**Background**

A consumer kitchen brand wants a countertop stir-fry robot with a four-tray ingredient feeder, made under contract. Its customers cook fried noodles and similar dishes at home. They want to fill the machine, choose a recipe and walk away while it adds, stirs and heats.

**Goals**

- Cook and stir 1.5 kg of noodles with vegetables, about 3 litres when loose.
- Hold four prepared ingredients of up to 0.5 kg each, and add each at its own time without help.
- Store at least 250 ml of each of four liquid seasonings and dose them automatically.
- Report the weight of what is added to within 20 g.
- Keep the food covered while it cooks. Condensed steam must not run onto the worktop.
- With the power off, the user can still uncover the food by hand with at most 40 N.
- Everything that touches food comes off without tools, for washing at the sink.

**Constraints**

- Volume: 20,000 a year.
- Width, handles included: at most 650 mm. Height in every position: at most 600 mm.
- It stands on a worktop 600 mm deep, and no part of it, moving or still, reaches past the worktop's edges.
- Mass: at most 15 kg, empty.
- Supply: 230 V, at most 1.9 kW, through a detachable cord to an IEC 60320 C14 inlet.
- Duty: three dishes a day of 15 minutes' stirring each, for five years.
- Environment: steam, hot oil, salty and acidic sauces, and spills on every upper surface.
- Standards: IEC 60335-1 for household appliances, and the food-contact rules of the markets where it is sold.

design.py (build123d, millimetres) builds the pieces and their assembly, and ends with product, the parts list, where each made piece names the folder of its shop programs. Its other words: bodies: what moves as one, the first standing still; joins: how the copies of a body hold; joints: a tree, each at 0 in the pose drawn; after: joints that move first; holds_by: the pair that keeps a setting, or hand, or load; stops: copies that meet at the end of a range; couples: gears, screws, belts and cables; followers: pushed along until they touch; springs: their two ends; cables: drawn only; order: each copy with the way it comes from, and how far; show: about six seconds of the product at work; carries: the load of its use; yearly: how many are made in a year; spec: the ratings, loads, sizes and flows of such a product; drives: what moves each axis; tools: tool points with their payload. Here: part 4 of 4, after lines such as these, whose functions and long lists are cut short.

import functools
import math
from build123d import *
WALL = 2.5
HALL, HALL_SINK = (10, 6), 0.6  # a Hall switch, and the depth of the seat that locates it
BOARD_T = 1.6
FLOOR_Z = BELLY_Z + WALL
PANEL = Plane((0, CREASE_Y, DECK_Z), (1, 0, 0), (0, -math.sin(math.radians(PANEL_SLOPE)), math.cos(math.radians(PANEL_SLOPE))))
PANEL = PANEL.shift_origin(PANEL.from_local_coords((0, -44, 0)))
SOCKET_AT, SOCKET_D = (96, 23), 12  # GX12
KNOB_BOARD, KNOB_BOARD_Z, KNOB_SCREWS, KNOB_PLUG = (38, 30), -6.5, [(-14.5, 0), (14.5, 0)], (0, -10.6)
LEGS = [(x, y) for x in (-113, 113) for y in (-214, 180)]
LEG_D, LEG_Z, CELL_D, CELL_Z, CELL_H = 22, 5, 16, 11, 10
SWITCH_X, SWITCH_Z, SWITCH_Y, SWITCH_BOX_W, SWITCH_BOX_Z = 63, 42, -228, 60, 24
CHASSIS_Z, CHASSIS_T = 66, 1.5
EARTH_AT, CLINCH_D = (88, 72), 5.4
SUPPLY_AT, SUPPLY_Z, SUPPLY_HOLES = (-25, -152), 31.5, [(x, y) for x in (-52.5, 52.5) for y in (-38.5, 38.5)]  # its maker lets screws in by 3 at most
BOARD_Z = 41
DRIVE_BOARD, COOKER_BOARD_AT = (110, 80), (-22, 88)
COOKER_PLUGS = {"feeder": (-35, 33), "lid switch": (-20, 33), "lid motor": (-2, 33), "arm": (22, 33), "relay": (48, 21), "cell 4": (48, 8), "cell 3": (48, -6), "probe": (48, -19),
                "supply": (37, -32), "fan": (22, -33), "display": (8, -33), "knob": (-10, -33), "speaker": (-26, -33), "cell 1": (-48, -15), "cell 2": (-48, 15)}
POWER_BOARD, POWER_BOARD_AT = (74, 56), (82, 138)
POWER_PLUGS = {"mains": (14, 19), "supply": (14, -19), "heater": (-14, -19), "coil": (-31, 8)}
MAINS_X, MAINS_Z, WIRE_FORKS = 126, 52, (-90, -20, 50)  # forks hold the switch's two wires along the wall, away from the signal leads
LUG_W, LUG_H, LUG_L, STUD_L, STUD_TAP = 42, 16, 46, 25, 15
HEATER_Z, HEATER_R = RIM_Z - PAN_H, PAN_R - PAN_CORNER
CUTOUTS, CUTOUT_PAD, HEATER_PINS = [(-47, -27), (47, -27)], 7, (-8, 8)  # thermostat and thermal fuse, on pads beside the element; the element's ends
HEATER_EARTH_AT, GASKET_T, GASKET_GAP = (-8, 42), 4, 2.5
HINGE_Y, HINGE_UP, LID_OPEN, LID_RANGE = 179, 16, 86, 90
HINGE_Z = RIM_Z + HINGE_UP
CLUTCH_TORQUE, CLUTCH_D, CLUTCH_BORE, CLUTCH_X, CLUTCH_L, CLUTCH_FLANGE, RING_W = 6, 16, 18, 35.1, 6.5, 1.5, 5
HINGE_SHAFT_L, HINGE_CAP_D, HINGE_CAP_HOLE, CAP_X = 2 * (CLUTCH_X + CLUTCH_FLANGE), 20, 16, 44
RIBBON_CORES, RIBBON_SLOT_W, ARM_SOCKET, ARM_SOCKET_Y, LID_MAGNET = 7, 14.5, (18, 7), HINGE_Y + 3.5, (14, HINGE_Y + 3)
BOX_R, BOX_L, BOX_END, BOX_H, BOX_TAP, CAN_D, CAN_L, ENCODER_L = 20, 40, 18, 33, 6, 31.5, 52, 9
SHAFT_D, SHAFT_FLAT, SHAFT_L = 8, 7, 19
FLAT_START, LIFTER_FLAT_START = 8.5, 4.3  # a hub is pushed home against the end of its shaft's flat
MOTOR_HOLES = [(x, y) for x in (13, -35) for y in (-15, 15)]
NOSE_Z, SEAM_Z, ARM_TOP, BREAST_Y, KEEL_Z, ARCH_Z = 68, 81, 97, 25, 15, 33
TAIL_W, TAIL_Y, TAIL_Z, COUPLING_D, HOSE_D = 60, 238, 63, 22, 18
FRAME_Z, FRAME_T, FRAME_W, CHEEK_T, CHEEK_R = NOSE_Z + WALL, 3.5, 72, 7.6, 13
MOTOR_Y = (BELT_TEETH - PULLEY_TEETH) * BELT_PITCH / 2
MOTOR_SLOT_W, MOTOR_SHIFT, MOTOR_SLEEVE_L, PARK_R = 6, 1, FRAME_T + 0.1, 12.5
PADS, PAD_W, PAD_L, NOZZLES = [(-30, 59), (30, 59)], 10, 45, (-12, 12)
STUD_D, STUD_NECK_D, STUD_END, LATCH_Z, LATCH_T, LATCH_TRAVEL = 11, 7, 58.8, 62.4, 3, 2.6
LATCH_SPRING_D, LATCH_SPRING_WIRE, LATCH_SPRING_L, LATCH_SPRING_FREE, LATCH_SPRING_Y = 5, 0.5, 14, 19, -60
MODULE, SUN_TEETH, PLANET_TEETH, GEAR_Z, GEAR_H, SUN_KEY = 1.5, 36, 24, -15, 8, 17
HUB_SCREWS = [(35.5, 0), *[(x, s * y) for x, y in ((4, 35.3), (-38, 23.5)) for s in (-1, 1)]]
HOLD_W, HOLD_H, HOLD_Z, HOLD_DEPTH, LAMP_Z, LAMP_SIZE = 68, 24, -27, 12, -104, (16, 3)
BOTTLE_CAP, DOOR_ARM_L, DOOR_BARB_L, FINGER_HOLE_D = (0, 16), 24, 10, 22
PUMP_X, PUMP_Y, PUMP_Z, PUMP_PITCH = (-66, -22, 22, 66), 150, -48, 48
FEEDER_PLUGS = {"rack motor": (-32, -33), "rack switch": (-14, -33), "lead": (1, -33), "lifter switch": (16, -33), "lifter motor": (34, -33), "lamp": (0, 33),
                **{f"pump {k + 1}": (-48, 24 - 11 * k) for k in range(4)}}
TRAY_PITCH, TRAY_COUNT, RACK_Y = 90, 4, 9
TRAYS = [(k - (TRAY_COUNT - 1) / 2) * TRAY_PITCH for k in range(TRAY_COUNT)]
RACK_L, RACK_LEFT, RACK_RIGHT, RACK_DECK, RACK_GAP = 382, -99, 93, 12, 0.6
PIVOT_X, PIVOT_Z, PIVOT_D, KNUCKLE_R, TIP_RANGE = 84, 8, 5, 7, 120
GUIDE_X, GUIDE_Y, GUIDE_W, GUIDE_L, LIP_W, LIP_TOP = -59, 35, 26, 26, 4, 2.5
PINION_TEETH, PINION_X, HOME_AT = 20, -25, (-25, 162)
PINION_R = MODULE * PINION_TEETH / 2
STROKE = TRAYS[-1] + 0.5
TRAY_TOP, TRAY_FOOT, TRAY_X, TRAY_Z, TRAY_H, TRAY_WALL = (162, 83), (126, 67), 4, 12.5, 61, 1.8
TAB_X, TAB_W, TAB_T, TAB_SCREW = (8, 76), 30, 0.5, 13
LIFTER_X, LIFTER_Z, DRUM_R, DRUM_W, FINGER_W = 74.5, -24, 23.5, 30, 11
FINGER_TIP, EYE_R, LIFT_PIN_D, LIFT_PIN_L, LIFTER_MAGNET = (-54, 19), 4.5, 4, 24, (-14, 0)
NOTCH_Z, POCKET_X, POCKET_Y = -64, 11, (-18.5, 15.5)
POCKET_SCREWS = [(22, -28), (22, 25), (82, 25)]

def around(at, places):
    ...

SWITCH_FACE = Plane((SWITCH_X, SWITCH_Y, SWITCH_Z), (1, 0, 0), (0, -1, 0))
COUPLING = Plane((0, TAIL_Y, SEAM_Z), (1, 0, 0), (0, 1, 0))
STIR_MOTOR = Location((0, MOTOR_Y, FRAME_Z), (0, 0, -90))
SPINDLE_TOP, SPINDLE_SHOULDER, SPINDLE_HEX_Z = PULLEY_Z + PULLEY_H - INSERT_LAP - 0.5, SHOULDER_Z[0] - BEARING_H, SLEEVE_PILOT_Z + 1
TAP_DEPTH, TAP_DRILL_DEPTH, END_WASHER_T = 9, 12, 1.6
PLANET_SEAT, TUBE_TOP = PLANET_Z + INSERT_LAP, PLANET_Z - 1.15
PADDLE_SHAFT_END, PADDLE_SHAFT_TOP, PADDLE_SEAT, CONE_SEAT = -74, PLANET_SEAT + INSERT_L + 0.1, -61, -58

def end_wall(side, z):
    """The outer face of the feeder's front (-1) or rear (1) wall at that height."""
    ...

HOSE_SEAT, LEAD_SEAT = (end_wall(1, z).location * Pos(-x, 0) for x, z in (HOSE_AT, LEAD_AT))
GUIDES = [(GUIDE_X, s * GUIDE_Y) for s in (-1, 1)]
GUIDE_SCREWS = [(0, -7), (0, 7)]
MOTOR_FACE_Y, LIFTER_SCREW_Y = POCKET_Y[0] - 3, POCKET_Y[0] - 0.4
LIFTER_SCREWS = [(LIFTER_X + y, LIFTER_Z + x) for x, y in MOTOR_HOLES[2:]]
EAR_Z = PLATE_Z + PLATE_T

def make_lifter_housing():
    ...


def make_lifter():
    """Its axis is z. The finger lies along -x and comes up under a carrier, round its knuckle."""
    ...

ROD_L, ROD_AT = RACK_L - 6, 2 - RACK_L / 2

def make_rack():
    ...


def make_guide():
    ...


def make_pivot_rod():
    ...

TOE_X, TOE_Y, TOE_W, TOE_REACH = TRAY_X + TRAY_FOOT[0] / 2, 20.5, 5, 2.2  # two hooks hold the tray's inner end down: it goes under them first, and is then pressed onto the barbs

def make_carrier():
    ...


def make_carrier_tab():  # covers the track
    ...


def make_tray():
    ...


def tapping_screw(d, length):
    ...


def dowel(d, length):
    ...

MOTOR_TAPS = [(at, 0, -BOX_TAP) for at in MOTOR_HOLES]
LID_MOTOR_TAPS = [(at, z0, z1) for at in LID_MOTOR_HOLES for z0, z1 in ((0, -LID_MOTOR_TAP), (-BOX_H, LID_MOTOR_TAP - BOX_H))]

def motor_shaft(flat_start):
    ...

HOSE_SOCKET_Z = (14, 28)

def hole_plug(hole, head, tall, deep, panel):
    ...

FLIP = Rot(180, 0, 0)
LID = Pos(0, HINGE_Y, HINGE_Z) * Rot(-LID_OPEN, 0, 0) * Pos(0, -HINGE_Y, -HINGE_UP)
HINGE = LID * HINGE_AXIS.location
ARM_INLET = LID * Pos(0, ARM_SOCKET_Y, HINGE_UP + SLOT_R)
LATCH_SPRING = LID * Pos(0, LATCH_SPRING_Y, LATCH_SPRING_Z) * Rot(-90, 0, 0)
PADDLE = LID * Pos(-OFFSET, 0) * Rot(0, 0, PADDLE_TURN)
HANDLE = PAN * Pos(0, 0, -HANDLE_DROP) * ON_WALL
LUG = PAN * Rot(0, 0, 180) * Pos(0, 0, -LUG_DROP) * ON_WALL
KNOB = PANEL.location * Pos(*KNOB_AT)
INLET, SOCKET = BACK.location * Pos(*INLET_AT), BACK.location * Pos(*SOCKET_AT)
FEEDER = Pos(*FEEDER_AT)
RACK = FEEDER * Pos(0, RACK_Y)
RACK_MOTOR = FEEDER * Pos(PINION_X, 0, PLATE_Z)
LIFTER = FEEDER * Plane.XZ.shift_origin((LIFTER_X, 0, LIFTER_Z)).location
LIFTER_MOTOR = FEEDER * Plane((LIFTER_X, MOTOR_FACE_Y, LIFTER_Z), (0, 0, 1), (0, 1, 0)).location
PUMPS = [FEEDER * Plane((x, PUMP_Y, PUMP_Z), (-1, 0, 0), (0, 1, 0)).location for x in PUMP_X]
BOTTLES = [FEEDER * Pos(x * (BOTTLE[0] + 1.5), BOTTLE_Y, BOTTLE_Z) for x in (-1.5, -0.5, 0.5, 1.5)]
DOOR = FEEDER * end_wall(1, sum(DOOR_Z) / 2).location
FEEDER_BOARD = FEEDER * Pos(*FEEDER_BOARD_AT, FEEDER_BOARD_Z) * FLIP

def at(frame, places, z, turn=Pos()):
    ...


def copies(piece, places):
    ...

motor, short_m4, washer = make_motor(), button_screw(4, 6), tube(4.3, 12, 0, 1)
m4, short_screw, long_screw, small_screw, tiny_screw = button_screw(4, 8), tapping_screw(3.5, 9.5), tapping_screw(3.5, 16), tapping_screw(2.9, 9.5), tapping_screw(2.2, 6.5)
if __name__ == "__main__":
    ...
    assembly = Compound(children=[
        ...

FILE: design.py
        *copies(make_guide(), at(FEEDER, GUIDES, 0)),  # Guide
        *copies(small_screw, [place for guide in GUIDES for place in at(FEEDER, around(guide, GUIDE_SCREWS), -WALL, FLIP)]),  # Guide screw
        FEEDER * make_lifter_housing(),  # Lifter housing-1
        *copies(hole_plug(8.3, 10, 1.5, 6, 3.1), [FEEDER * Pos(x, POCKET_Y[1] + 3.1, z) * Rot(-90, 0, 0) for x, z in LIFTER_SCREWS]),  # Pocket plug
        *copies(tapping_screw(3.5, 9.5), at(FEEDER, POCKET_SCREWS, EAR_Z - WALL, FLIP)),  # Housing screw
        LIFTER_MOTOR * motor,  # Lifter motor-1
        *copies(m4, at(LIFTER_MOTOR, MOTOR_HOLES[2:], LIFTER_SCREW_Y - MOTOR_FACE_Y)),  # Lifter motor screw
        LIFTER * Pos(0, 0, -MOTOR_FACE_Y) * FLIP * motor_shaft(LIFTER_FLAT_START),  # Lifter motor shaft-1
        LIFTER * make_lifter(),  # Lifter-1
        LIFTER * Pos(*FINGER_TIP, -LIFT_PIN_L / 2) * dowel(LIFT_PIN_D, LIFT_PIN_L),  # Lift pin-1
        RACK * make_rack(),  # Rack-1
        RACK * Plane.XZ.shift_origin((PIVOT_X, 0, PIVOT_Z)).location * Pos(0, 0, ROD_AT) * make_pivot_rod(),  # Pivot rod-1
        *copies(make_carrier(), [RACK * Pos(0, y) for y in TRAYS]),  # Carrier
        *copies(make_carrier_tab(), [RACK * Pos(0, y, TRAY_Z - TAB_T) for y in TRAYS]),  # Carrier tab
        *copies(tiny_screw, [RACK * Pos(TAB_SCREW, y, TRAY_Z) for y in TRAYS]),  # Tab screw
        *copies(make_tray(), [RACK * Pos(TRAY_X, y, TRAY_Z) for y in TRAYS]),  # Tray
    ])

WHITE, BLACK, GREY = "white plastic", "black plastic", "dark grey plastic"
MADE = {  # name: material, finish
    "Upper shell": ("PC-ABS V0", WHITE), "Bottom shell": ("PC-ABS V0", GREY), "Service hatch": ("PC-ABS V0", GREY), "Foot": ("rubber EPDM", "black rubber"),
    "Chassis": ("galvanised steel DX51D", "zinc steel"), "Seat": ("PPS-GF40", GREY), "Probe spring": ("stainless steel 304", "stainless steel"),
    "Probe boot": ("silicone", "black rubber"),  # a heat-stabilised grade for 260 C, like the heater's gasket and rings
    "Bezel": ("PC", BLACK), "Knob": ("ABS", BLACK), "Knob ring": ("ABS", "chrome"), "Drip cup": ("copolyester", "clear"),
    "Cooker board": ("FR4", "green"), "Feeder board": ("FR4", "green"), "Power board": ("FR4", "green"), "Knob board": ("FR4", "green"),
    "Pan": ("aluminium 3003-H14", "#e4e6ea paint"), "Handle bracket": ("bakelite", BLACK), "Handle grip": ("bakelite", "#3a3f4d plastic"),
    "Handle cap": ("silicone", "#5a6274 plastic"), "Pan lug": ("bakelite", BLACK),
    "Column": ("PC-ABS V0", WHITE), "Gutter": ("PC-ABS", WHITE), "Hinge post": ("galvanised steel DX51D", "zinc steel"),
    "Hinge shaft": ("stainless steel 303", "stainless steel"), "Drive hub": ("sintered stainless steel", "stainless steel"), "Clutch hub": ("sintered stainless steel", "stainless steel"),
    "Arm shell": ("PC-ABS", WHITE), "Arm cover": ("PC-ABS", WHITE), "Arm frame": ("aluminium A380", "aluminium"),
    "Nozzle pad": ("silicone", "black rubber"), "Pulley": ("PA6-GF30", BLACK), "Spindle": ("stainless steel 430", "stainless steel"),
    "Loop grip": ("PA6-GF30", BLACK), "Lid mount": ("PA6-GF30", BLACK), "Lid rim": ("silicone", "black rubber"), "Chimney": ("PA6-GF30", BLACK),
    "Lid collar": ("PPS-GF40", BLACK), "Sun gear": ("PPS-GF40", BLACK), "Planet gear": ("PPS-GF40", BLACK),
    "Lid latch": ("acetal (POM)", BLACK), "Latch spring": ("stainless steel 304", "stainless steel"), "Lid stud": ("stainless steel 303", "stainless steel"),
    "Stirrer housing": ("PPS-GF40", GREY), "Stirrer cover": ("PPS-GF40", GREY), "Stirrer gasket": ("foam", "black rubber"),  # closed-cell food-grade silicone sponge
    "Paddle shaft": ("stainless steel 303", "stainless steel"), "Paddle cone": ("PPS-GF40", GREY), "Paddle": ("PPS-GF40", GREY),
    "Feeder body": ("PC-ABS", WHITE), "Feeder top": ("PC-ABS", WHITE),  # their right walls face the hot pan
    "Hand hold": ("ABS", WHITE), "Bottle door": ("ABS", WHITE), "Locating ring": ("ABS", WHITE),
    "Feeder frame": ("galvanised steel DX51D", "zinc steel"), "Pinion": ("sintered stainless steel", "stainless steel"), "Guide": ("acetal (POM)", WHITE),
    "Lifter housing": ("ABS", WHITE), "Lifter": ("PA6-GF30", BLACK), "Rack": ("PA6-GF30", BLACK), "Pivot rod": ("stainless steel 304", "stainless steel"),
    "Carrier": ("PA6", BLACK), "Carrier tab": ("stainless steel 304", "stainless steel"), "Tray": ("copolyester", "dark grey clear"),
}
STANDARD = {
    "TAPPING 2.2x6.5": ["Knob board screw", "Tab screw"], "TAPPING 2.9x9.5": ["Board screw", "Feeder board screw", "Collar screw", "Guide screw"],
    "TAPPING 2.9x13": ["Stirrer screw", "Grip screw"], "TAPPING 3.5x9.5": ["Ring screw", "Frame screw", "Housing screw", "Hatch screw"],
    "TAPPING 3.5x16": ["Shell screw", "Column screw", "Heel screw", "Tail screw", "Feeder screw"], "TAPPING 3.5x22": ["Fan screw"], "TAPPING 3.5x25": ["Nose screw"], "TAPPING 4.2x16": ["Chassis screw"],
    "ISO7380 M3x6": ["Supply screw", "Pump screw"], "ISO7380 M4x10": ["Stirrer motor screw"],
    "ISO7380 M4x6": ["Earth screw", "Post screw", "Rack motor screw"], "ISO7380 M4x8": ["Lid motor screw", "Shaft screw", "Lifter motor screw"],
    "ISO10642 M4x30": ["Heater screw"], "ISO4762 M5x45": ["Handle screw"], "ISO4762 M5x16": ["Lug screw"], "CLINCH M4": ["Clinch nut"],
    "ORING 44x2.5": ["Pane ring"], "ORING 4x1.5": ["Heater screw ring"], "ORING 13.5x1.5": ["Sleeve ring"], "MAGNET 6x3": ["Magnet"], "FOOT 20x10": ["Feeder foot"], "BEARING 608": ["Bearing outer", "Bearing inner"],
}


def thread(d, pitch, place, z0, z1, male=False):
    return {"male": male, "d": d, "pitch": pitch, "from": [*place, z0], "to": [*place, z1]}


def unit(name, material, finish, grams, threads=()):
    return {"bought": name, "material": material, "finish": finish, "grams": grams, **({"threads": list(threads)} if threads else {})}


def motor_unit(case, output, name, taps=MOTOR_TAPS, end=(thread(4, 0.7, (0, 0), SHAFT_L, SHAFT_L - TAP_DEPTH),)):
    return {case: unit(name, "zinc alloy", "zinc alloy", 395, [thread(4, 0.7, *tap) for tap in taps]), output: unit(name, "steel", "steel", 25, end)}


ENCODER, PUMP = "incremental encoder EC11 with 20 detents and push switch, flatted shaft 6 x 15", "peristaltic pump with its DC gear motor, 24 V 5 W, three rollers, 150 rpm, 40 ml/min"
UNITS = {
    **motor_unit("Lid motor", "Lid motor sleeve", "worm gear motor 24 V 0.6 A, 4 rpm, 7 N m, round nose, hollow hexagon output, Hall encoder", LID_MOTOR_TAPS, ()),
    **motor_unit("Stirrer motor", "Stirrer motor shaft", "worm gear motor 24 V 0.6 A, 27 rpm, 2 N m, 58 x 40, shaft 8 x 19, Hall encoder"),
    **motor_unit("Rack motor", "Rack motor shaft", "worm gear motor 24 V 0.6 A, 60 rpm, 1 N m, 58 x 40, shaft 8 x 19, Hall encoder"),
    **motor_unit("Lifter motor", "Lifter motor shaft", "worm gear motor 24 V 0.6 A, 10 rpm, 3.5 N m, 58 x 40, shaft 8 x 19, Hall encoder"),
    "Pump": unit(PUMP, "PA66-GF", BLACK, 230, [thread(3, 0.5, (0, s * PUMP_PITCH / 2), 0, 5) for s in (-1, 1)]), "Pump rotor": unit(PUMP, "acetal", WHITE, 12),
    "Encoder": unit(ENCODER, "zinc alloy", "zinc alloy", 4), "Encoder shaft": unit(ENCODER, "aluminium", "aluminium", 1),
    "Load cell": unit("button load cell 10 kg, half bridge, 16 x 10, stud 6", "stainless steel", "stainless steel", 22),
    "Mains switch": unit("rectangular rocker switch 21 x 15, cut-out 19.2 x 13, 1-pole, 10 A", "PA66", "light grey plastic", 5),
    "Mains inlet": unit("IEC appliance inlet C14, 10 A, with fuse, snap-in, 2.5 mm panel", "PA66", BLACK, 15),
    "Lead socket": unit("GX12 panel socket, 4 pins, 5 A, keyed", "zinc alloy", "nickel", 7, [thread(SOCKET_D, 1, (0, 0), *ends, True) for ends in ((0, -8), (2, 8))]),
    "Socket nut": unit("panel nut M12 x 1", "brass", "nickel", 1, [thread(SOCKET_D, 1, (0, 0), -WALL, -WALL - 2)]),
    "Lead plug": unit("GX12 cable plug, 4 pins, 5 A, keyed", "zinc alloy", "nickel", 12, [thread(SOCKET_D, 1, (0, 0), 3, 8)]),
    "Power supply": unit("enclosed power supply 24 V 108 W, 4.5 A, 129 x 97 x 30", "aluminium", "aluminium", 340, [thread(3, 0.5, place, 0, 4.5) for place in SUPPLY_HOLES]),
    "Fan": unit("axial fan 60 x 60 x 15, 24 V 2 W", "PBT", BLACK, 35), "Speaker": unit("waterproof voice speaker, 40 mm, 8 ohm, 1 W", "steel", "black steel", 12),
    "Heater": unit("cast aluminium heating plate 230 V 1800 W, 189 mm", "aluminium", "dark grey paint", 620,
                   [*[thread(4, 0.7, place, -CUTOUT_PAD, 4 - CUTOUT_PAD) for place in CUTOUTS], thread(4, 0.7, HEATER_EARTH_AT, -9, -2.5)]),
    "Heater gasket": unit("soft silicone sponge strip 6 x 4, 35 kPa at 25%, for 260 C, spliced to a ring", "silicone foam", "black rubber", 5),
    "Heater spacer": unit("steatite spacer 4.5 x 10 x 12", "ceramic", "white ceramic", 2), "Boot clamp": unit("stepless ear clamp 47 x 5", "stainless steel", "stainless steel", 3),
    # run dry, the heater's rim reaches about 250 C when the thermostat opens and 290 C when the fuse does
    "Thermostat": unit("ceramic bimetal disc thermostat, 240 C, opens when hot, 10 A, M4 stud", "ceramic", "white ceramic", 7, [thread(4, 0.7, (0, 0), 0, 3.5, True)]),
    "Thermal fuse": unit("one-shot ceramic thermal fuse, 280 C, 10 A, M4 stud", "ceramic", "white ceramic", 7, [thread(4, 0.7, (0, 0), 0, 3.5, True)]),
    "Probe grommet": unit("snap-in cable grommet for a 9.5 mm hole", "PA66", BLACK, 0.3), "Cable grommet": unit("snap-in cable grommet for a 22 mm hole", "PA66", BLACK, 0.8),
    "Earth tag": unit("crimp ring terminal M4, toothed, for earth wires", "brass", "tin", 1),
    "Probe": unit("pan thermistor NTC 100k in a 34 mm cap", "aluminium", "dark grey paint", 14),
    "Display": unit("7.4 inch bar touch display with its Wi-Fi recipe computer, 5 V 3 W", "glass", "#6f86c0 plastic", 150),
    "Cover glass": unit("toughened cover glass 277 x 83 x 1.1", "glass", "clear", 60), "Lid pane": unit("toughened glass lid pane 276 x 4, dished and drilled", "glass", "clear", 570),
    "Weld stud": unit("aluminium weld stud 8 x 25, tapped M5", "aluminium", "aluminium", 3, [thread(5, 0.8, (0, 0), STUD_L, STUD_L - STUD_TAP)]),
    "Hinge bush": unit("flanged plain bush 14 x 16 x 4, flange 20, plastic", "acetal", WHITE, 1), "Paddle bush": unit("flanged plain bush 8 x 10 x 7.5, flange 15, PEEK", "PEEK", BLACK, 0.5),
    "Belt": {**unit("timing belt HTD 5M, 9 wide, endless, 225 long, 45 teeth", "rubber", "black rubber", 8), "flexible": True},
    "Shaft seal": unit("rotary shaft seal 10 x 22 x 7, type A, FKM", "rubber FKM", "black rubber", 4),
    "Sun seal": unit("rotary shaft seal 22 x 28 x 4, FKM", "rubber FKM", "black rubber", 1.8), "Paddle seal": unit("rotary shaft seal 8 x 16 x 5, FKM", "rubber FKM", "black rubber", 1.5),
    "Pinion seal": unit("rotary shaft seal 16 x 22 x 4, NBR", "rubber NBR", "black rubber", 1.3),
    "Bearing spacer": unit("spacer sleeve 8 x 12 x 10", "steel", "steel", 5), "Pulley spacer": unit("spacer sleeve 8 x 12 x 4", "steel", "steel", 2),
    "Stirrer motor sleeve": unit("spacer sleeve 4 x 6 x 3.6", "steel", "steel", 0.4),
    "Tolerance ring": {**unit("tolerance ring 16 x 18 x 5, wave spring band, greased, slips at 3 N m", "stainless spring steel 301", "stainless steel", 0.6), "flexible": True},
    "Arm socket": unit("panel socket, 7 pins at 2 mm, 2 A, keyed", "PA66", WHITE, 1.2), "Arm plug": unit("cable plug, 7 pins at 2 mm, 2 A, keyed", "PA66", WHITE, 0.5),
    "Shaft washer": unit("heavy washer DIN 7349 M4, 12 x 1.6", "stainless steel", "stainless steel", 1.2), "Stirrer motor washer": unit("large washer ISO 7093 M4", "stainless steel", "stainless steel", 0.8),
    "Tail plug": unit("hole plug 8 mm, flat head 11, panel 0.8 to 2.5", "PA66", BLACK, 0.3), "Hinge cap": unit("short blanking plug 16 x 7, flat head 20, panel 0.8 to 2", "PA66", WHITE, 1),
    "Lift pin": unit("centre-grooved pin ISO 8742 4 x 24", "stainless steel", "stainless steel", 2.4),
    "Coupling magnet": unit("disc magnet 8 x 3, N42SH, for 150 C, sealed in a stainless jacket", "neodymium", "nickel", 1.1),
    "Hose coupling": unit("four-way bulkhead tube socket M22 x 1, keyed, with grips for 4 mm tube", "PA66", BLACK, 6, [thread(COUPLING_D, 1, (0, 0), 0.5, 6, True)]),
    "Hose plug": unit("four-way tube plug with union nut M22 x 1, face seal and cuff for 18 mm hose", "PA66", BLACK, 8, [thread(COUPLING_D, 1, (0, 0), 0.5, 6)]),
    "Bottle": unit("PP bottle 300 ml with cap and dip tube", "PP", "clear", 32), "Status lamp": unit("LED bar lamp 16 x 3, blue, 5 V", "PC", "#dfe8f5 plastic", 1),
    "Hall switch": unit("Hall switch 5 V, potted, 10 x 6", "epoxy", BLACK, 1),
    "Glide strip": unit("self-adhesive UHMW-PE glide tape 6 x 1, 104 long", "UHMW-PE", WHITE, 0.6), "Pocket plug": unit("sealing hole plug 8.2 mm, flat head 10, panel 3", "TPE", WHITE, 0.3),
}
PIECES = {name: {"folder": name.lower().replace(" ", "_"), "material": material, "finish": finish} for name, (material, finish) in MADE.items()}
PIECES |= {name: {"bought": size} for size, names in STANDARD.items() for name in names} | UNITS
for name in ("Stirrer screw", "Collar screw", "Grip screw", "Shaft screw", "Nose screw", "Tab screw", "Guide screw", "Heater screw", "Handle screw", "Lug screw", "Lifter motor screw"):  # wet or near food
    PIECES[name] |= {"material": "stainless steel", "finish": "stainless steel"}
for name, rubber in (("Pane ring", "silicone"), ("Heater screw ring", "silicone"), ("Sleeve ring", "rubber FKM")):
    PIECES[name] |= {"material": rubber, "finish": "black rubber"}
PIECES["Pan"]["inside"] = "#1c1d20 paint"
PIECES["Spindle"]["threads"] = [thread(4, 0.7, (0, 0), SPINDLE_TOP, SPINDLE_TOP - TAP_DEPTH)]
PIECES["Hinge shaft"]["threads"] = [thread(4, 0.7, (0, 0), 0, TAP_DEPTH), thread(4, 0.7, (0, 0), HINGE_SHAFT_L, HINGE_SHAFT_L - TAP_DEPTH)]
PIECES["Paddle shaft"]["threads"] = [thread(4, 0.7, (0, 0), PADDLE_SHAFT_TOP, PADDLE_SHAFT_TOP - TAP_DEPTH)]


def spot(frame, x=0, y=0, z=0):
    return [round(v, 3) for v in (frame * Pos(x, y, z)).position]


def way(frame, x=0, y=0, z=0):
    return [round(v, 5) for v in (frame * Pos(x, y, z)).position - frame.position]


def one(*names):
    return [name if name[-1].isdigit() else f"{name}-1" for name in names]


def some(name, count, first=1):
    return [f"{name}-{k}" for k in range(first, first + count)]


def put(names, side=None, travel=40, **more):
    return {"put": one(names) if isinstance(names, str) and names[0] != "@" else [names] if isinstance(names, str) else one(*names), **({"from": side, "travel": travel} if side else {}), **more}


def group(name, *steps):
    return {"group": name, "steps": list(steps)}


def moulded(name, insert, plastic, pull, *steps):
    return group(name, put(insert), put(plastic, pull), *steps)  # the plastic isn't slid on: it is injected round the insert


def join(kind, *pairs):
    return [[*one(a, b), kind] for a, b in pairs]


UP, DOWN, RIGHT, LEFT, FRONT, REAR = [0, 0, 1], [0, 0, -1], [1, 0, 0], [-1, 0, 0], [0, -1, 0], [0, 1, 0]
LID_UP, LID_DOWN, PANEL_UP, PANEL_DOWN = way(LID, z=1), way(LID, z=-1), way(KNOB, z=1), way(KNOB, z=-1)
FOUR = range(1, TRAY_COUNT + 1)
ENDS = [(1, RIGHT), (2, LEFT)]
STATIONS = [-RACK_Y - y for y in TRAYS]  # where the rack stands with each tray over the lifter
LIFT = 90  # the lifter's swing, which tips a carrier by TIP_RANGE

ORDER = [
    group("rack", put("Rack"), put("Magnet-3", DOWN, 20),
          *[step for k in FOUR for step in (group(f"carrier {k}", put(f"Carrier-{k}"), put(f"Carrier tab-{k}", UP, 10), put(f"Tab screw-{k}", UP, 15)), put(f"@carrier {k}", UP))],
          put("Pivot rod", REAR, RACK_L + 10),
          put(some("Guide", 2), path=[[0, RACK_Y, 0], [0, 0, -20]])),
    moulded("lifter", "Drive hub-4", "Lifter", REAR, put("Lift pin", REAR), put("Magnet-4", REAR, 25)),
    group("lift drive", put("Lifter housing"), put("@lifter", UP, 70), put(["Lifter motor", "Lifter motor shaft"], FRONT),
          put(some("Lifter motor screw", 2), REAR, 55), put(["Hall switch-4", *some("Pocket plug", 2)], REAR, 10)),
    group("rack drive", put("Feeder frame"), *[put([f"Pump-{k}", f"Pump rotor-{k}"], REAR, 60) for k in FOUR], put(some("Pump screw", 8), FRONT, 15),
          put(["Rack motor", "Rack motor shaft"], DOWN), put(some("Rack motor screw", 4), UP, 15)),
    group("feeder top", put("Feeder top"), put("Hand hold-1", way(end_wall(-1, HOLD_Z).location, z=-1), 20), put("Hand hold-2", way(end_wall(1, HOLD_Z).location, z=-1), 20),
          put("Hose coupling-2", way(HOSE_SEAT, z=-1), 20), put("Lead socket-2", way(LEAD_SEAT, z=1), 20), put("Socket nut-2", way(LEAD_SEAT, z=-1), 12),
          put("Hall switch-3", DOWN, 20), put(["Pinion seal", *some("Glide strip", 4)], UP, 10), put("Pinion", UP, 15), put("@rack", UP), put(some("Guide screw", 4), DOWN, 20),
          put("@lift drive", path=[[-3, 0, 0], [0, 0, -100]]), put(some("Housing screw", 3), DOWN, 20), put("@rack drive", DOWN, 110), put(some("Frame screw", 4), DOWN, 20),
          put("Feeder board", DOWN, 90), put(some("Feeder board screw", 4), DOWN, 20)),
    group("feeder", put("Feeder body"), put("Status lamp", way(end_wall(-1, LAMP_Z).location, z=-1), 15), put(some("Feeder foot", 4), DOWN, 15),
          put(some("Locating ring", 2), DOWN, 20), put(some("Ring screw", 4), DOWN, 20),
          put("@feeder top", UP, 140), put(some("Feeder screw", 4), DOWN, 270), put(some("Bottle", 4), REAR, 90),
          *[put(f"Tray-{k}", path=[[-3, 0, 0], [0, 0, 30]], turn={"at": spot(RACK, TOE_X, y, TRAY_Z), "axis": REAR, "angle": 6}) for k, y in zip(FOUR, TRAYS)], put("Bottle door", way(DOOR, z=1), 15)),
    group("chassis", put("Chassis"), put(some("Clinch nut", 8), DOWN, 10), put(["Earth tag", "Probe grommet", *some("Cable grommet", 2)], UP, 10), put("Earth screw", UP, 15)),
    *[group(f"post {k}", put(f"Hinge post-{k}"), put(f"Hinge bush-{k}", side, 10)) for k, side in ENDS],
    group("lid drive", put(["Lid motor", "Lid motor sleeve"]), put("@post 1", RIGHT), put("@post 2", LEFT), put(some("Lid motor screw", 4), RIGHT, 15),
          put(some("Lid motor screw", 4, 5), LEFT, 15), put("Hall switch-1", REAR, 10)),
    group("knob board", put("Knob board"), put(["Encoder", "Encoder shaft"], PANEL_UP, 15)),
    group("panel", put("Bezel"), put("Cover glass", PANEL_UP, 10), put("Display", PANEL_DOWN, 20), put("@knob board", PANEL_DOWN, 30), put(some("Knob board screw", 2), PANEL_DOWN, 15),
          put("Knob", PANEL_UP, 20), put("Knob ring", PANEL_UP, 10)),
    group("deck", put("Upper shell"), put("Mains inlet", way(INLET, z=1)), put("Lead socket-1", way(SOCKET, z=1), 20), put("Socket nut-1", way(SOCKET, z=-1), 12),
          put("Column", UP), put(some("Column screw", 4), DOWN, 25), put("Gutter", UP, 80), put("@panel", PANEL_UP, 30)),
    group("heater", put("Heater"), put(["Thermostat", "Thermal fuse", "Earth tag-2", "Probe"], DOWN, 25), put(["Earth screw-2", "Probe boot"], DOWN, 25),
          put("Boot clamp", DOWN, 25), put(some("Heater screw ring", 3), UP, 10)),
    group("spindle drive", put("Arm frame"), *[put(f"{name}-{k}", side, 12) for k, side in ENDS for name in ("Tolerance ring", "Clutch hub")],
          put(["Bearing outer-1", "Bearing inner-1"], LID_DOWN), put("Shaft seal", LID_DOWN), put("Spindle", LID_DOWN, 70), put("Bearing spacer", LID_UP),
          put(["Bearing outer-2", "Bearing inner-2"], LID_UP), put(["Pulley spacer", "Hall switch-2"], LID_UP, 25), put(["Stirrer motor", "Stirrer motor shaft"], LID_DOWN, 60),
          put(some("Stirrer motor sleeve", 2), LID_UP, 10), put(some("Stirrer motor washer", 4), LID_UP, 10), put(some("Stirrer motor screw", 2), LID_UP, 15),
          moulded("pulley", "Drive hub-1", "Pulley-1", LID_UP, put("Magnet-2", LID_DOWN, 10)), put("@pulley", LID_UP, 20), put("Shaft washer-1", LID_UP, 10), put("Shaft screw-1", LID_UP, 15),
          put("Belt", LID_UP, 20), moulded("motor pulley", "Drive hub-2", "Pulley-2", LID_UP), put("@motor pulley", LID_UP, 20), put("Shaft washer-5", LID_UP, 10), put("Shaft screw-5", LID_UP, 15),
          put(some("Stirrer motor screw", 2, 3), LID_UP, 25)),  # with the motor drawn back against the belt
    group("arm", put("Arm shell"), put([*some("Nozzle pad", 2), "Magnet-1", "Arm socket"], LID_UP, 80), put("@spindle drive", LID_UP, 110), put(some("Heel screw", 2), LID_UP, 25), put("Hose coupling-1", LID_UP, 25),
          put("Arm cover", LID_UP, 25), put("Tail plug", LID_UP, 10), put(some("Tail screw", 2), LID_DOWN, 30),
          put(some("Lid stud", 2), LID_DOWN, 15), put(some("Nose screw", 2), LID_DOWN), put("Arm plug", LID_DOWN, 15)),
    group("pane", put("Lid pane"), put("Lid rim", in_place="opened"), put("Chimney", LID_UP, 15)),
    group("lid", put("Loop grip"), put("Lid latch", LID_DOWN), put("Latch spring", LID_DOWN), put("Lid mount", LID_DOWN), put(some("Grip screw", 4), LID_DOWN, 60),
          put("@pane", LID_DOWN, 110), put("Pane ring", LID_DOWN), put("Lid collar", LID_DOWN), put(some("Collar screw", 3), LID_DOWN, 20)),
    group("arm with lid", put("@lid"), put("@arm", LID_UP, 110, aside={"Lid latch-1": way(LID, y=LATCH_TRAVEL)})),
    group("stirrer", put("Stirrer housing"), put(["Coupling magnet", "Paddle bush-1"], LID_UP, 30), put("Paddle bush-2", LID_DOWN, 20), put("Paddle seal", LID_DOWN, 15), put("Sleeve ring", LID_UP, 10),
          moulded("paddle", "Paddle shaft", "Paddle", LID_DOWN, put("Paddle cone", LID_UP, 60)), put("@paddle", LID_DOWN, 50),
          moulded("planet", "Drive hub-3", "Planet gear", LID_UP), put("@planet", LID_UP, 25), put("Shaft washer-2", LID_UP, 10),
          put("Shaft screw-2", LID_UP, 15), put("Sun gear", LID_UP, 25), put("Stirrer gasket", LID_UP, 20),
          group("gear cover", put("Stirrer cover"), put("Sun seal", LID_DOWN, 15)), put("@gear cover", LID_UP, 25), put(some("Stirrer screw", len(HUB_SCREWS)), LID_UP, 20)),
    group("pan", put("Pan"), put("Weld stud-1", way(HANDLE, z=1), 10), put("Weld stud-2", way(LUG, z=1), 10), put("Handle bracket", way(HANDLE, z=1)), put("Handle grip", way(HANDLE, z=1), 10),
          put("Handle screw", way(HANDLE, z=1), 160), put("Handle cap", way(HANDLE, z=1), 15), put("Pan lug", way(LUG, z=1)), put("Lug screw", way(LUG, z=1))),
    group("electrics", put("Service hatch"), put(["Fan", "Power supply", "Cooker board", "Power board"], UP), put(some("Fan screw", 4) + some("Board screw", 8), UP, 30), put(some("Supply screw", 4), DOWN, 15)),
    group("cooker", put("Bottom shell"), put(some("Load cell", 4), DOWN, 25), put(some("Foot", 4), DOWN, 15), put("Mains switch", FRONT),
          put("Speaker", UP, 60), put("@electrics", DOWN, 70), put(some("Hatch screw", 7), DOWN, 15),  # every lead is now plugged onto the boards from above, and later onto its part as that comes
          put("@chassis", UP), put(some("Chassis screw", 8), UP, 25), put("@lid drive", UP), put(some("Post screw", 4), UP, 15),
          put("@deck", UP, 180), put(some("Shell screw", 6), DOWN, 80),
          put(["Seat", "Probe spring"], UP, 60), put(["Heater gasket", *some("Heater spacer", 3)], UP, 50), put("@heater", UP, 60), put(some("Heater screw", 3), UP),
          put("@arm with lid", way(LID, y=-1), 80), put("Hinge shaft", RIGHT, 95),
          *[put(copy, side, 25) for k, side in ENDS for copy in (f"Shaft washer-{k + 2}", f"Shaft screw-{k + 2}", f"Hinge cap-{k}")],
          put("@stirrer", LID_DOWN)),
    put("@feeder"), put("@cooker", UP, 30), put("@pan", path=[[0, 0, 36], [60, -60, 0]]), put("Drip cup", path=[[0, 0, 10], [80, 0, 0]]),
    put("Lead plug-1", way(SOCKET, z=1), 15), put("Lead plug-2", way(LEAD_SEAT, z=1), 15), put("Hose plug-1", way(LID, y=1), 15), put("Hose plug-2", way(HOSE_SEAT, z=1), 15),
]


def cable(d, finish, *legs):
    """A cable along corners, which are rounded. Each leg is (body, frame, corner, corner, ...)."""
    corners = [(body, Vector(spot(frame, *corner))) for body, frame, *row in legs for corner in row]
    ways = [(b - a).normalized() for (_, a), (_, b) in zip(corners, corners[1:])]
    points = [(*corners[0], ways[0])]
    for (body, corner), before, after in zip(corners[1:], ways, ways[1:]):
        reach = 3.3 * d * math.tan(math.radians(before.get_angle(after)) / 2)
        points += [(body, corner - before * reach, before), (body, corner + after * reach, after)]
    points.append((*corners[-1], ways[-1]))
    points = [b for a, b in zip([None] + points, points) if a is None or (a[1] - b[1]).length > 0.3]
    return {"d": d, "finish": finish, "through": [[body, [round(v, 2) for v in place], [round(v, 4) for v in heading]] for body, place, heading in points]}


def strands(d, finishes, apart, *legs):
    """Wires that run side by side, each moved from the last along apart."""
    shifts = [Pos(Vector(apart).normalized() * d * (k - (len(finishes) - 1) / 2)) for k in range(len(finishes))]
    return [cable(d, finish, *[(body, shift * frame, *row) for body, frame, *row in legs]) for finish, shift in zip(finishes, shifts)]


def base(*corners):
    return "frame", Pos(), *corners


def feeder(*corners):
    return "frame", FEEDER, *corners


def arm(*corners):
    return "arm", LID, *corners


def plug(board, place, rise_by=14, shift=0):
    """A cable's first two corners: on a board's connector, and above it."""
    return "frame", board, (place[0] + shift, place[1], BOARD_T), (place[0] + shift, place[1], BOARD_T + rise_by)


def back(leg):
    return *leg[:2], *leg[:1:-1]


def cooker_plug(name, rise_by=14):
    return plug(Pos(*COOKER_BOARD_AT, BOARD_Z), COOKER_PLUGS[name], rise_by)


def power_plug(name, shift=0, rise_by=14):
    return plug(Pos(*POWER_BOARD_AT, BOARD_Z), POWER_PLUGS[name], rise_by, shift)


def feeder_plug(name, rise_by=16):
    return plug(FEEDER_BOARD, FEEDER_PLUGS[name], rise_by)


def inlet_pin(x, y):
    return "frame", INLET, (x, y, -26), (x, y, -36)


def switch_pin(x):
    return "frame", SWITCH_FACE.location, (x, 0, -32), (x, 0, -20)


BROWN, BLUE, EARTH, RED, DARK, TUBE = "brown silicone", "blue silicone", "green silicone", "red plastic", "black rubber", "clear"
PAIR, THREE, RIBBON = [RED, BLACK], [RED, BLACK, WHITE], ["light grey plastic"] * RIBBON_CORES
PLUG_PITCH = 2.5  # JST XH
WIRE_Z, PIN_Z, TAG_Z = HEATER_Z - 17, HEATER_Z - 10, CHASSIS_Z + CHASSIS_T + 2
(CUTOUT_X, CUTOUT_Y), TAB_Z = CUTOUTS[1], HEATER_Z - CUTOUT_PAD - 10.4
COOKER_CABLES = [
    # mains: live through the switch, neutral, and earth to the chassis stud, from there to supply and heater
    cable(2.6, BROWN, inlet_pin(-7, 3), base((MAINS_X, 160, 70), (MAINS_X, 120, MAINS_Z + 4), (MAINS_X, -150, MAINS_Z + 4), (SWITCH_X + 7, -178, SWITCH_Z)), switch_pin(7)),
    cable(2.6, BROWN, power_plug("mains", -4), base((MAINS_X, 140, MAINS_Z), (MAINS_X, -140, MAINS_Z), (SWITCH_X, -172, SWITCH_Z)), switch_pin(0)),
    cable(2.6, BLUE, inlet_pin(7, 3), back(power_plug("mains", 4, 22))),
    cable(2.6, EARTH, inlet_pin(0, 7), base((86, 130, 78), (86, 98, TAG_Z), (86, 86, TAG_Z))),
    cable(2.6, EARTH, base((90, 86, TAG_Z), (90, 112, TAG_Z), (124, 112, TAG_Z), (120, 60, 64), (117, -10, 62), (106, -100, 58), (56, -122, 47), (37, -122, 47))),
    cable(2.4, EARTH, base((EARTH_AT[0] - 3.5, EARTH_AT[1] + 11, TAG_Z), (66, EARTH_AT[1] + 11, TAG_Z), (34, 50, TAG_Z + 0.5), (20, HEATER_EARTH_AT[1], PIN_Z - 1), (HEATER_EARTH_AT[0] + 14, HEATER_EARTH_AT[1], PIN_Z - 1))),
    cable(4, DARK, power_plug("supply", 0, 16), base((80, 70, 52), (80, -20, 52), (94, -70, 51), (94, -112, 50), (60, -136, 47), (37, -136, 47))),
    # heater: relay, thermostat, thermal fuse, element and back, in glass-braided silicone wire
    cable(2.4, BROWN, power_plug("heater", -4), base((54, 102, 62), (48, 92, WIRE_Z), (10, 62, WIRE_Z - 2), (-22, 32, WIRE_Z - 2), (-CUTOUT_X, 2, TAB_Z), (-CUTOUT_X, CUTOUT_Y + 15, TAB_Z))),
    cable(2.4, BROWN, base((-CUTOUT_X, CUTOUT_Y - 15, TAB_Z), (-CUTOUT_X, -62, WIRE_Z - 2), (CUTOUT_X, -62, WIRE_Z - 2), (CUTOUT_X, CUTOUT_Y - 15, TAB_Z))),
    cable(2.4, BROWN, base((CUTOUT_X, CUTOUT_Y + 15, TAB_Z), (CUTOUT_X, 0, TAB_Z), (66, 20, WIRE_Z - 1), (66, 50, WIRE_Z - 1), (30, 97, WIRE_Z + 2), (HEATER_PINS[1], 97, PIN_Z), (HEATER_PINS[1], 84, PIN_Z))),
    cable(2.4, BLUE, power_plug("heater", 4), base((58, 97, 62), (46, 102, WIRE_Z), (20, 103, PIN_Z), (HEATER_PINS[0], 101, PIN_Z), (HEATER_PINS[0], 84, PIN_Z))),
    # 24 V and signals
    *strands(2.2, PAIR, (1, 1, 0), cooker_plug("supply"), base((40, 8, 54), (48, -100, 56), (58, -150, 56), (54, -176, 47), (37, -176, 47))),
    *strands(1.3, PAIR, REAR, cooker_plug("relay"), back(power_plug("coil"))),
    *strands(1.3, PAIR, RIGHT, cooker_plug("fan"), base((0, 14, 48), (0, -5, 48))),
    *strands(1.3, PAIR, RIGHT, cooker_plug("speaker"), base((-70, 20, 52), (-95, -25, 50), (-95, -25, FLOOR_Z + 5.5))),
    cable(3, DARK, cooker_plug("display"), base((36, -2, 59), (66, -100, 59), (70, -170, 62)), ("frame", PANEL.location, (70, 0, -22), (70, 0, -9))),
    cable(3, DARK, cooker_plug("knob"), base((-76, 8, 56), (-99, -30, 56), (-99, -170, 58)), ("frame", KNOB, (*KNOB_PLUG, -26), (*KNOB_PLUG, KNOB_BOARD_Z - BOARD_T))),
    *strands(1, ["white silicone"] * 2, (1, -1, 0), cooker_plug("probe"), base((0, 0, 57), (0, 0, HEATER_Z - 8))),
    *[cable(3, DARK, cooker_plug(f"cell {k}", 11), base(*lane, (x, y, 46), (x, y, CELL_Z + CELL_H))) for k, (x, y), lane in zip(FOUR, LEGS, (
        [(-125, 60, 48), (-125, -170, 48)], [(-96, 130, 54)], [(118, 62, 47), (118, -90, 47), (124, -118, 46), (122, -180, 46)], [(40, 102, 56), (42, 176, 52), (80, 184, 48)]))],
    cable(3.5, DARK, cooker_plug("feeder"), base((-82, 165, 60), (-96, 185, 80)), ("frame", SOCKET, (0, 0, -18), (0, 0, -8))),
    cable(3.5, DARK, cooker_plug("lid motor", 12), base((-4, 119, 59), (-4, 122, 84), (0, HINGE_Y, 84), (0, HINGE_Y, HINGE_Z - BOX_L - CAN_L - ENCODER_L))),
    *strands(1, THREE, RIGHT, cooker_plug("lid switch"), base((-2, 113, 58), (5, 114, 78), (13.5, 200.5, 80), (13.5, 200.5, HINGE_Z - HALL[0]))),
    # a ribbon cable climbs the column, with a bight under the lid motor that pays out as the lid shuts, to the plug in the arm's heel; a second one runs on to the stirrer motor
    *strands(1.2, RIBBON, RIGHT, cooker_plug("arm"), base((2, 124, 76), (0, 208, 73), (0, 208, 86), (0, 188, 86), (0, 188, 95), (0, 201, 95), (0, 201, 188)), ("arm", ARM_INLET, (0, 0, -5.7), (0, 0, 0.5))),
    *strands(1.2, RIBBON, RIGHT, ("arm", ARM_INLET, (0, 0, 12), (0, 0, 21)), arm((0, 172, 65), (0, 164, 54), (0, MOTOR_Y + BOX_L + CAN_L + ENCODER_L, 54))),
    *strands(1, THREE, (1, 0, -1), arm((4, MOTOR_Y + BOX_L + CAN_L + ENCODER_L, 60), (2, 162, 60), (0, 162, 76.5), (-10, 120, 76.5), (-28, 96, 76.5), (-28, 20, 76.5), (-22, 0, 75.4), (-18, -PARK_R - 2, 75), (-5, -PARK_R - 2, 74.8))),
]

FEEDER_CABLES = [
    cable(5, DARK, ("frame", SOCKET, (0, 0, 34), (0, 0, 54)), base((-120, 275, 25), (-190, 268, 25), (-205, 262, 120)), ("frame", FEEDER * LEAD_SEAT, (0, 0, 56), (0, 0, 34))),
    cable(3.5, DARK, feeder_plug("lead"), feeder((2, -70, -88), (44, 120, -92), (44, 186, -88)), ("frame", FEEDER * LEAD_SEAT, (0, 0, -20), (0, 0, -8))),
    cable(3.5, DARK, feeder_plug("rack motor"), ("frame", RACK_MOTOR, (0, -BOX_L - CAN_L - ENCODER_L, -BOX_H / 2))),
    cable(3.5, DARK, feeder_plug("lifter motor"), feeder((40, -90, -140), (LIFTER_X, MOTOR_FACE_Y - BOX_H / 2, -142)), ("frame", LIFTER_MOTOR, (-BOX_L - CAN_L - ENCODER_L, 0, -BOX_H / 2))),
    *strands(1, THREE, RIGHT, feeder_plug("rack switch", 10), feeder((-18, -100, -7), (-6.5, -52, -7), (-6.5, -28, -7), (-5, 60, -7), (-25, 130, -7), (-25, 150, -3.8), (HOME_AT[0], HOME_AT[1] - 3, -3.8))),
    *strands(1, THREE, (1, 0, 1), feeder_plug("lifter switch"), feeder((1, -60, -40), (1, 30, -40), (40, 30, LIFTER_Z), (48, 19.9, LIFTER_Z), (LIFTER_X - 19, 19.9, LIFTER_Z))),
    *strands(1.3, PAIR, RIGHT, feeder_plug("lamp"), feeder((0, -205, LAMP_Z)), ("frame", FEEDER * end_wall(-1, LAMP_Z).location, (0, 0, -WALL - 4))),
    *[cable(1.5, finish, plug(Pos(0, -s * PLUG_PITCH / 2) * FEEDER_BOARD, FEEDER_PLUGS[f"pump {k}"], 34 + 3 * k, s * 0.2),
            feeder((-44 + s, -100, -55 - 3 * k), (x * 0.6 + s, 20, -74), (x * 0.68 + s, 82, -58), (x + 3 * s, 92, PUMP_Z - 8), (x + 3 * s, PUMP_Y - 46, PUMP_Z - 8)))
      for k, x in zip(FOUR, PUMP_X) for s, finish in zip((-1, 1), PAIR)],
]
# seasoning: from each bottle, by a loop that lets it come out through the door, through its pump, the hose and the arm to a nozzle in the arm's underside
TUBES = [
    *[cable(4, TUBE, ("frame", bottle, (*BOTTLE_CAP, 3), (*BOTTLE_CAP, 148), (0, -58, 148), (0, -58, 60), (0, -88, 60), (0, -88, 160)), ("frame", pump, (0, -43, 14), (0, -28, 14))) for bottle, pump in zip(BOTTLES, PUMPS)],
    *[cable(4, TUBE, ("frame", pump, (0, -17, 29), (0, -17, 42 if abs(x) > 30 else 36)), ("frame", FEEDER * HOSE_SEAT, (*bore, -17), (*bore, 6)))
      for pump, x, bore in zip(PUMPS, PUMP_X, [(3.5, 3.5), (3.5, -3.5), (-3.5, -3.5), (-3.5, 3.5)])],
    cable(HOSE_D, DARK, ("frame", FEEDER * HOSE_SEAT, (0, 0, HOSE_SOCKET_Z[0]), (0, 0, 72)), base((-232, 340, 100), (-85, 335, 56)), ("arm", LID * COUPLING.location, (0, 0, 86), (0, 0, HOSE_SOCKET_Z[0]))),
    *[cable(4, TUBE, arm((s * 3.5, TAIL_Y + 6, SEAM_Z + z), (s * 3.5, 180, SEAM_Z + z), (s * 22, y + 12, SEAM_Z + z), (s * 23, y - 8, 56), (s * 29, y - 34, 44 + 2 * z),
                         (s * PADS[1][0], PADS[1][1] + nozzle, 44 + 2 * z), (s * PADS[1][0], PADS[1][1] + nozzle, KEEL_Z - 1)))
      for s in (-1, 1) for z, y, nozzle in ((3.5, 128, NOZZLES[0]), (-3.5, 146, NOZZLES[1]))],
]

product = {
    "name": "Stir-fry robot with four-tray feeder",
    "yearly": 20000,
    "pieces": PIECES,  # the sintered pieces are grade 410
    "bodies": {
        "frame": ["Bottom shell-1"],
        "knob": one("Knob", "Knob ring", "Encoder shaft"),
        "arm": one("Lid motor sleeve", "Hinge shaft", "Arm shell", "Arm cover", "Arm frame", "Tail plug", "Hose coupling", "Stirrer motor", "Belt", "Shaft seal", "Loop grip", "Lid mount",
                   "Lid pane", "Pane ring", "Lid rim", "Chimney", "Lid collar", "Sun gear", "Hall switch-2", "Magnet-1", "Arm socket", "Arm plug", "Hose plug", "Latch spring")
        + [copy for name in ("Hinge cap", "Heel screw", "Tail screw", "Nose screw", "Nozzle pad", "Bearing outer", "Clutch hub", "Tolerance ring", "Stirrer motor sleeve", "Lid stud") for copy in some(name, 2)]
        + some("Stirrer motor screw", 4) + some("Stirrer motor washer", 4) + some("Collar screw", 3) + some("Grip screw", 4) + some("Shaft washer", 2, 3) + some("Shaft screw", 2, 3),
        "stirrer": one("Spindle", "Pulley", "Drive hub", "Bearing spacer", "Pulley spacer", "Shaft washer", "Shaft screw", "Stirrer housing", "Stirrer cover", "Magnet-2", "Coupling magnet",
                       "Stirrer gasket", "Sun seal", "Sleeve ring", "Paddle seal")
        + some("Bearing inner", 2) + some("Paddle bush", 2) + some("Stirrer screw", len(HUB_SCREWS)),
        "latch": one("Lid latch"),
        "stirrer motor": one("Stirrer motor shaft", "Pulley-2", "Drive hub-2", "Shaft washer-5", "Shaft screw-5"),
        "paddle": one("Paddle", "Paddle cone", "Paddle shaft", "Planet gear", "Drive hub-3", "Shaft washer-2", "Shaft screw-2"),
        "rack": one("Rack", "Pivot rod", "Magnet-3"),
        "pinion": one("Pinion", "Rack motor shaft"),
        "lifter": one("Lifter", "Drive hub-4", "Lifter motor shaft", "Lift pin", "Magnet-4"),
        **{f"tray {k}": [f"{name}-{k}" for name in ("Carrier", "Carrier tab", "Tab screw", "Tray")] for k in FOUR},
        **{f"pump {k}": [f"Pump rotor-{k}"] for k in FOUR},
    },
    "joins": [
        # one word for several adhesives: tape under bezel, speaker, glide strips and feet, food-grade silicone at the chimney, retaining compound on the motor shafts and the machine screws,
        # neutral silicone in the cover glass's bed, epoxy elsewhere
        *join("glue", ("Bezel", "Upper shell"), ("Cover glass", "Bezel"), ("Display", "Cover glass"), ("Knob ring", "Knob"), ("Speaker", "Bottom shell"), ("Gutter", "Column"),
              ("Pinion", "Rack motor shaft"), ("Drive hub-4", "Lifter motor shaft"), ("Chimney", "Lid pane"), ("Hose coupling-1", "Arm shell"), ("Hose coupling-2", "Feeder top"), ("Status lamp", "Feeder body"),
              ("Hall switch-1", "Lid motor"), ("Hall switch-2", "Arm frame"), ("Hall switch-3", "Feeder top"), ("Hall switch-4", "Lifter housing"),
              ("Magnet-1", "Arm shell"), ("Magnet-3", "Rack"), ("Magnet-4", "Lifter"), ("Magnet-2", "Pulley-1"), ("Coupling magnet", "Stirrer housing"), ("Pivot rod", "Rack"),
              *[(f"Hand hold-{k}", "Feeder top") for k in (1, 2)], *[(f"Load cell-{k}", "Bottom shell") for k in FOUR], *[(f"Feeder foot-{k}", "Feeder body") for k in FOUR],
              *[(f"Glide strip-{k}", "Feeder top") for k in FOUR]),
        # bought bushes, seal and grooved pin are drawn at their fitted size, without their oversize
        *join("press", ("Knob", "Encoder shaft"), ("Shaft seal", "Arm frame"), ("Handle cap", "Handle grip"), ("Lift pin", "Lifter"),
              ("Sun seal", "Stirrer cover"), ("Paddle seal", "Stirrer housing"), ("Pinion seal", "Feeder top"), ("Probe boot", "Probe"), ("Arm socket", "Arm shell"), ("Arm plug", "Arm socket"),
              *[pair for k in (1, 2) for pair in ((f"Tolerance ring-{k}", "Arm frame"), (f"Clutch hub-{k}", f"Tolerance ring-{k}"))],  # they slip only when overloaded
              *[pair for k in (1, 2) for pair in ((f"Hinge bush-{k}", f"Hinge post-{k}"), (f"Bearing outer-{k}", "Arm frame"),
                                                  (f"Paddle bush-{k}", "Stirrer housing"), (f"Nozzle pad-{k}", "Arm shell"))],
              *[(nut, "Chassis") for nut in some("Clinch nut", 8)], *[(f"Foot-{k}", f"Load cell-{k}") for k in FOUR]),
        *join("overmould", ("Paddle", "Paddle shaft"), *zip(("Pulley-1", "Pulley-2", "Planet gear", "Lifter"), some("Drive hub", 4))),
        *join("snap", *[(cap, "Arm shell") for cap in some("Hinge cap", 2)], ("Mains switch", "Bottom shell"), ("Mains inlet", "Upper shell"), ("Tail plug", "Arm cover"), ("Bottle door", "Feeder body"),
              *[(plug, "Lifter housing") for plug in some("Pocket plug", 2)],
              *[(grommet, "Chassis") for grommet in ("Probe grommet", *some("Cable grommet", 2))], *[(f"Tray-{k}", f"Carrier-{k}") for k in FOUR]),
        *join("clamp", ("Boot clamp", "Probe boot"), ("Probe boot", "Heater")),
        *join("weld", ("Weld stud-1", "Pan"), ("Weld stud-2", "Pan")),
        *join("solder", ("Encoder", "Knob board")),
        *join("magnet", ("Coupling magnet", "Spindle")),
        *join("rests", ("Pan", "Heater"), ("Drip cup", "Upper shell"), *[(f"Bottle-{k}", "Feeder body") for k in FOUR]),
    ],
    "joints": [
        {"name": "lid", "type": "hinge", "on": "frame", "moves": "arm", "at": spot(HINGE), "axis": LEFT, "range": [-LID_OPEN, LID_RANGE - LID_OPEN]},
        {"name": "stirrer", "type": "hinge", "on": "arm", "moves": "stirrer", "at": spot(LID, z=FRAME_Z), "axis": LID_UP},
        {"name": "latch", "type": "slide", "on": "arm", "moves": "latch", "at": spot(LATCH_SPRING), "axis": way(LID, y=1), "range": [0, LATCH_TRAVEL]},
        {"name": "stirrer motor", "type": "hinge", "on": "arm", "moves": "stirrer motor", "at": spot(LID * STIR_MOTOR), "axis": LID_UP},
        {"name": "paddle", "type": "hinge", "on": "stirrer", "moves": "paddle", "at": spot(PADDLE, z=TUBE_TOP), "axis": LID_UP},
        {"name": "rack", "type": "slide", "on": "frame", "moves": "rack", "at": spot(FEEDER, GUIDE_X), "axis": REAR, "range": [-STROKE - RACK_Y, STROKE - RACK_Y]},
        {"name": "pinion", "type": "hinge", "on": "frame", "moves": "pinion", "at": spot(RACK_MOTOR), "axis": UP},
        {"name": "lifter", "type": "hinge", "on": "frame", "moves": "lifter", "at": spot(LIFTER), "axis": REAR, "range": [0, LIFT], "after": {"rack": STATIONS[1]}},
        *[{"name": f"tray {k}", "type": "hinge", "on": "rack", "moves": f"tray {k}", "at": spot(RACK, PIVOT_X, y, PIVOT_Z), "axis": REAR, "range": [0, TIP_RANGE]} for k, y in zip(FOUR, TRAYS)],
        *[{"name": f"pump {k}", "type": "hinge", "on": "frame", "moves": f"pump {k}", "at": spot(pump), "axis": REAR} for k, pump in zip(FOUR, PUMPS)],
        {"name": "knob", "type": "hinge", "on": "frame", "moves": "knob", "at": spot(KNOB), "axis": PANEL_UP, "holds_by": one("Encoder", "Encoder shaft")},
    ],
    "stops": [
        {"joint": "lid", "at": -LID_OPEN, "between": one("Lid rim", "Pan")},
        {"joint": "latch", "at": 0, "between": one("Lid latch", "Lid stud")}, {"joint": "latch", "at": LATCH_TRAVEL, "between": one("Lid latch", "Loop grip")},
        {"joint": "rack", "at": -STROKE - RACK_Y, "between": one("Rack", "Guide-2")}, {"joint": "rack", "at": STROKE - RACK_Y, "between": one("Rack", "Guide-1")},
        *[{"joint": f"tray {k}", "at": 0, "between": [f"Carrier-{k}", "Rack-1"]} for k in FOUR],
    ],
    "springs": [{"copy": "Latch spring-1", "from": ["latch", spot(LATCH_SPRING)], "to": ["arm", spot(LATCH_SPRING, z=LATCH_SPRING_L)]}],
    "couples": [
        {"follows": "stirrer motor", "drive": "stirrer", "between": ["Pulley-2", "Pulley-1"], "belt": "Belt-1"},
        {"follows": "paddle", "drive": "stirrer", "ratio": SUN_TEETH / PLANET_TEETH, "between": one("Planet gear", "Sun gear")},
        {"follows": "pinion", "drive": "rack", "ratio": -math.degrees(1 / PINION_R), "between": one("Pinion", "Rack")},
    ],
    # a carrier follows the lifter only at its own station, where the lift pin runs in its track and also pulls it back from beyond the upright
    "followers": [{"joint": f"tray {k}", "between": [f"Carrier-{k}", "Lifter-1"], "toward": -1} for k in FOUR],
    "drives": [  # brake: there is no brake coil, the worm locks itself
        {"joint": "lid", "by": one("Lid motor", "Lid motor sleeve"), "rated": CLUTCH_TORQUE, "peak": CLUTCH_TORQUE, "speed": 21, "brake": True},
        {"joint": "stirrer", "by": one("Stirrer motor", "Stirrer motor shaft"), "rated": 2, "peak": 4, "speed": 130},
        {"joint": "rack", "by": one("Rack motor", "Rack motor shaft"), "rated": 60, "peak": 85, "speed": 75, "brake": True},  # it runs level: with four full trays, 2.8 kg, friction and start take about 8 N
        {"joint": "lifter", "by": one("Lifter motor", "Lifter motor shaft"), "rated": 3.5, "peak": 5, "speed": 48, "brake": True},
        *[{"joint": f"pump {k}", "by": [f"Pump-{k}", f"Pump rotor-{k}"], "rated": 0.1, "peak": 0.2, "speed": 900} for k in FOUR],
    ],
    "tools": [{"on": "Tray-2", "at": spot(RACK, TRAY_X, TRAYS[1], TRAY_Z + TRAY_H / 2), "payload_kg": 0.5}],
    "carries": [{"on": ["Pan-1"], "newtons": 15}],
    # 230 V, 8.3 A: fused inlet, mains switch, power board; its relay feeds the heater (7.8 A) through thermostat and thermal fuse. Earth wires run from the chassis stud to heater and supply.
    # 24 V, 4.5 A: power supply, cooker board, and on through the lead (fused, with RS-485) to the feeder board. The mains switch cuts all drives.
    # 5 V, 2 A: a step-down converter on each of these boards, for its controller and for display, encoders, Hall switches and lamp.
    # Cooker board: a DRV8871 each for lid motor (limited to 0.85 A; six cores, with its encoder) and stirrer motor (1.2 A; seven-core ribbon, with encoder and park switch); low-side
    # switches for fan, relay and speaker; inputs for lid switch, probe, knob board and the four load cells (HX711); a serial line to the display.
    # Feeder board: a DRV8871 each for rack motor and lifter motor (0.85 A; six cores each), a low-side switch for each pump (0.5 A) and the lamp, inputs for both Hall switches.
    # The lid comes down on its own weight, at a quarter of its current; after its clutch has slipped it finds home at the Hall switch. The pumps run only with the stirrer parked clear of the nozzles.
    # No lead fits a socket that would harm it: Hall switches, speaker, display and lamp have JST PH plugs, the probe EH, and the others XH.
    # The keyed plugs on boards and motors aren't drawn: each cable runs straight to its connector's place
    "cables": COOKER_CABLES + FEEDER_CABLES + TUBES,
    "order": ORDER,
    "show": [
        {"move": {"rack": STATIONS[1]}, "seconds": 0.7}, {"move": {"lifter": LIFT}, "seconds": 1}, {"move": {"lifter": 0}, "seconds": 0.7},
        {"move": {"lid": -LID_OPEN, "rack": STATIONS[2]}, "seconds": 1.1}, {"move": {f"pump {k}": 720 for k in FOUR}, "seconds": 0.4, "steady": True},
        {"move": {"stirrer": 720}, "seconds": 2, "steady": True}, {"move": {"lid": 0}, "seconds": 1},
    ],
    "spec": {
        "grams": 13000,
        "volts": 230, "watts": 1900, "hot": {"Heater-1": 230},
    },
}
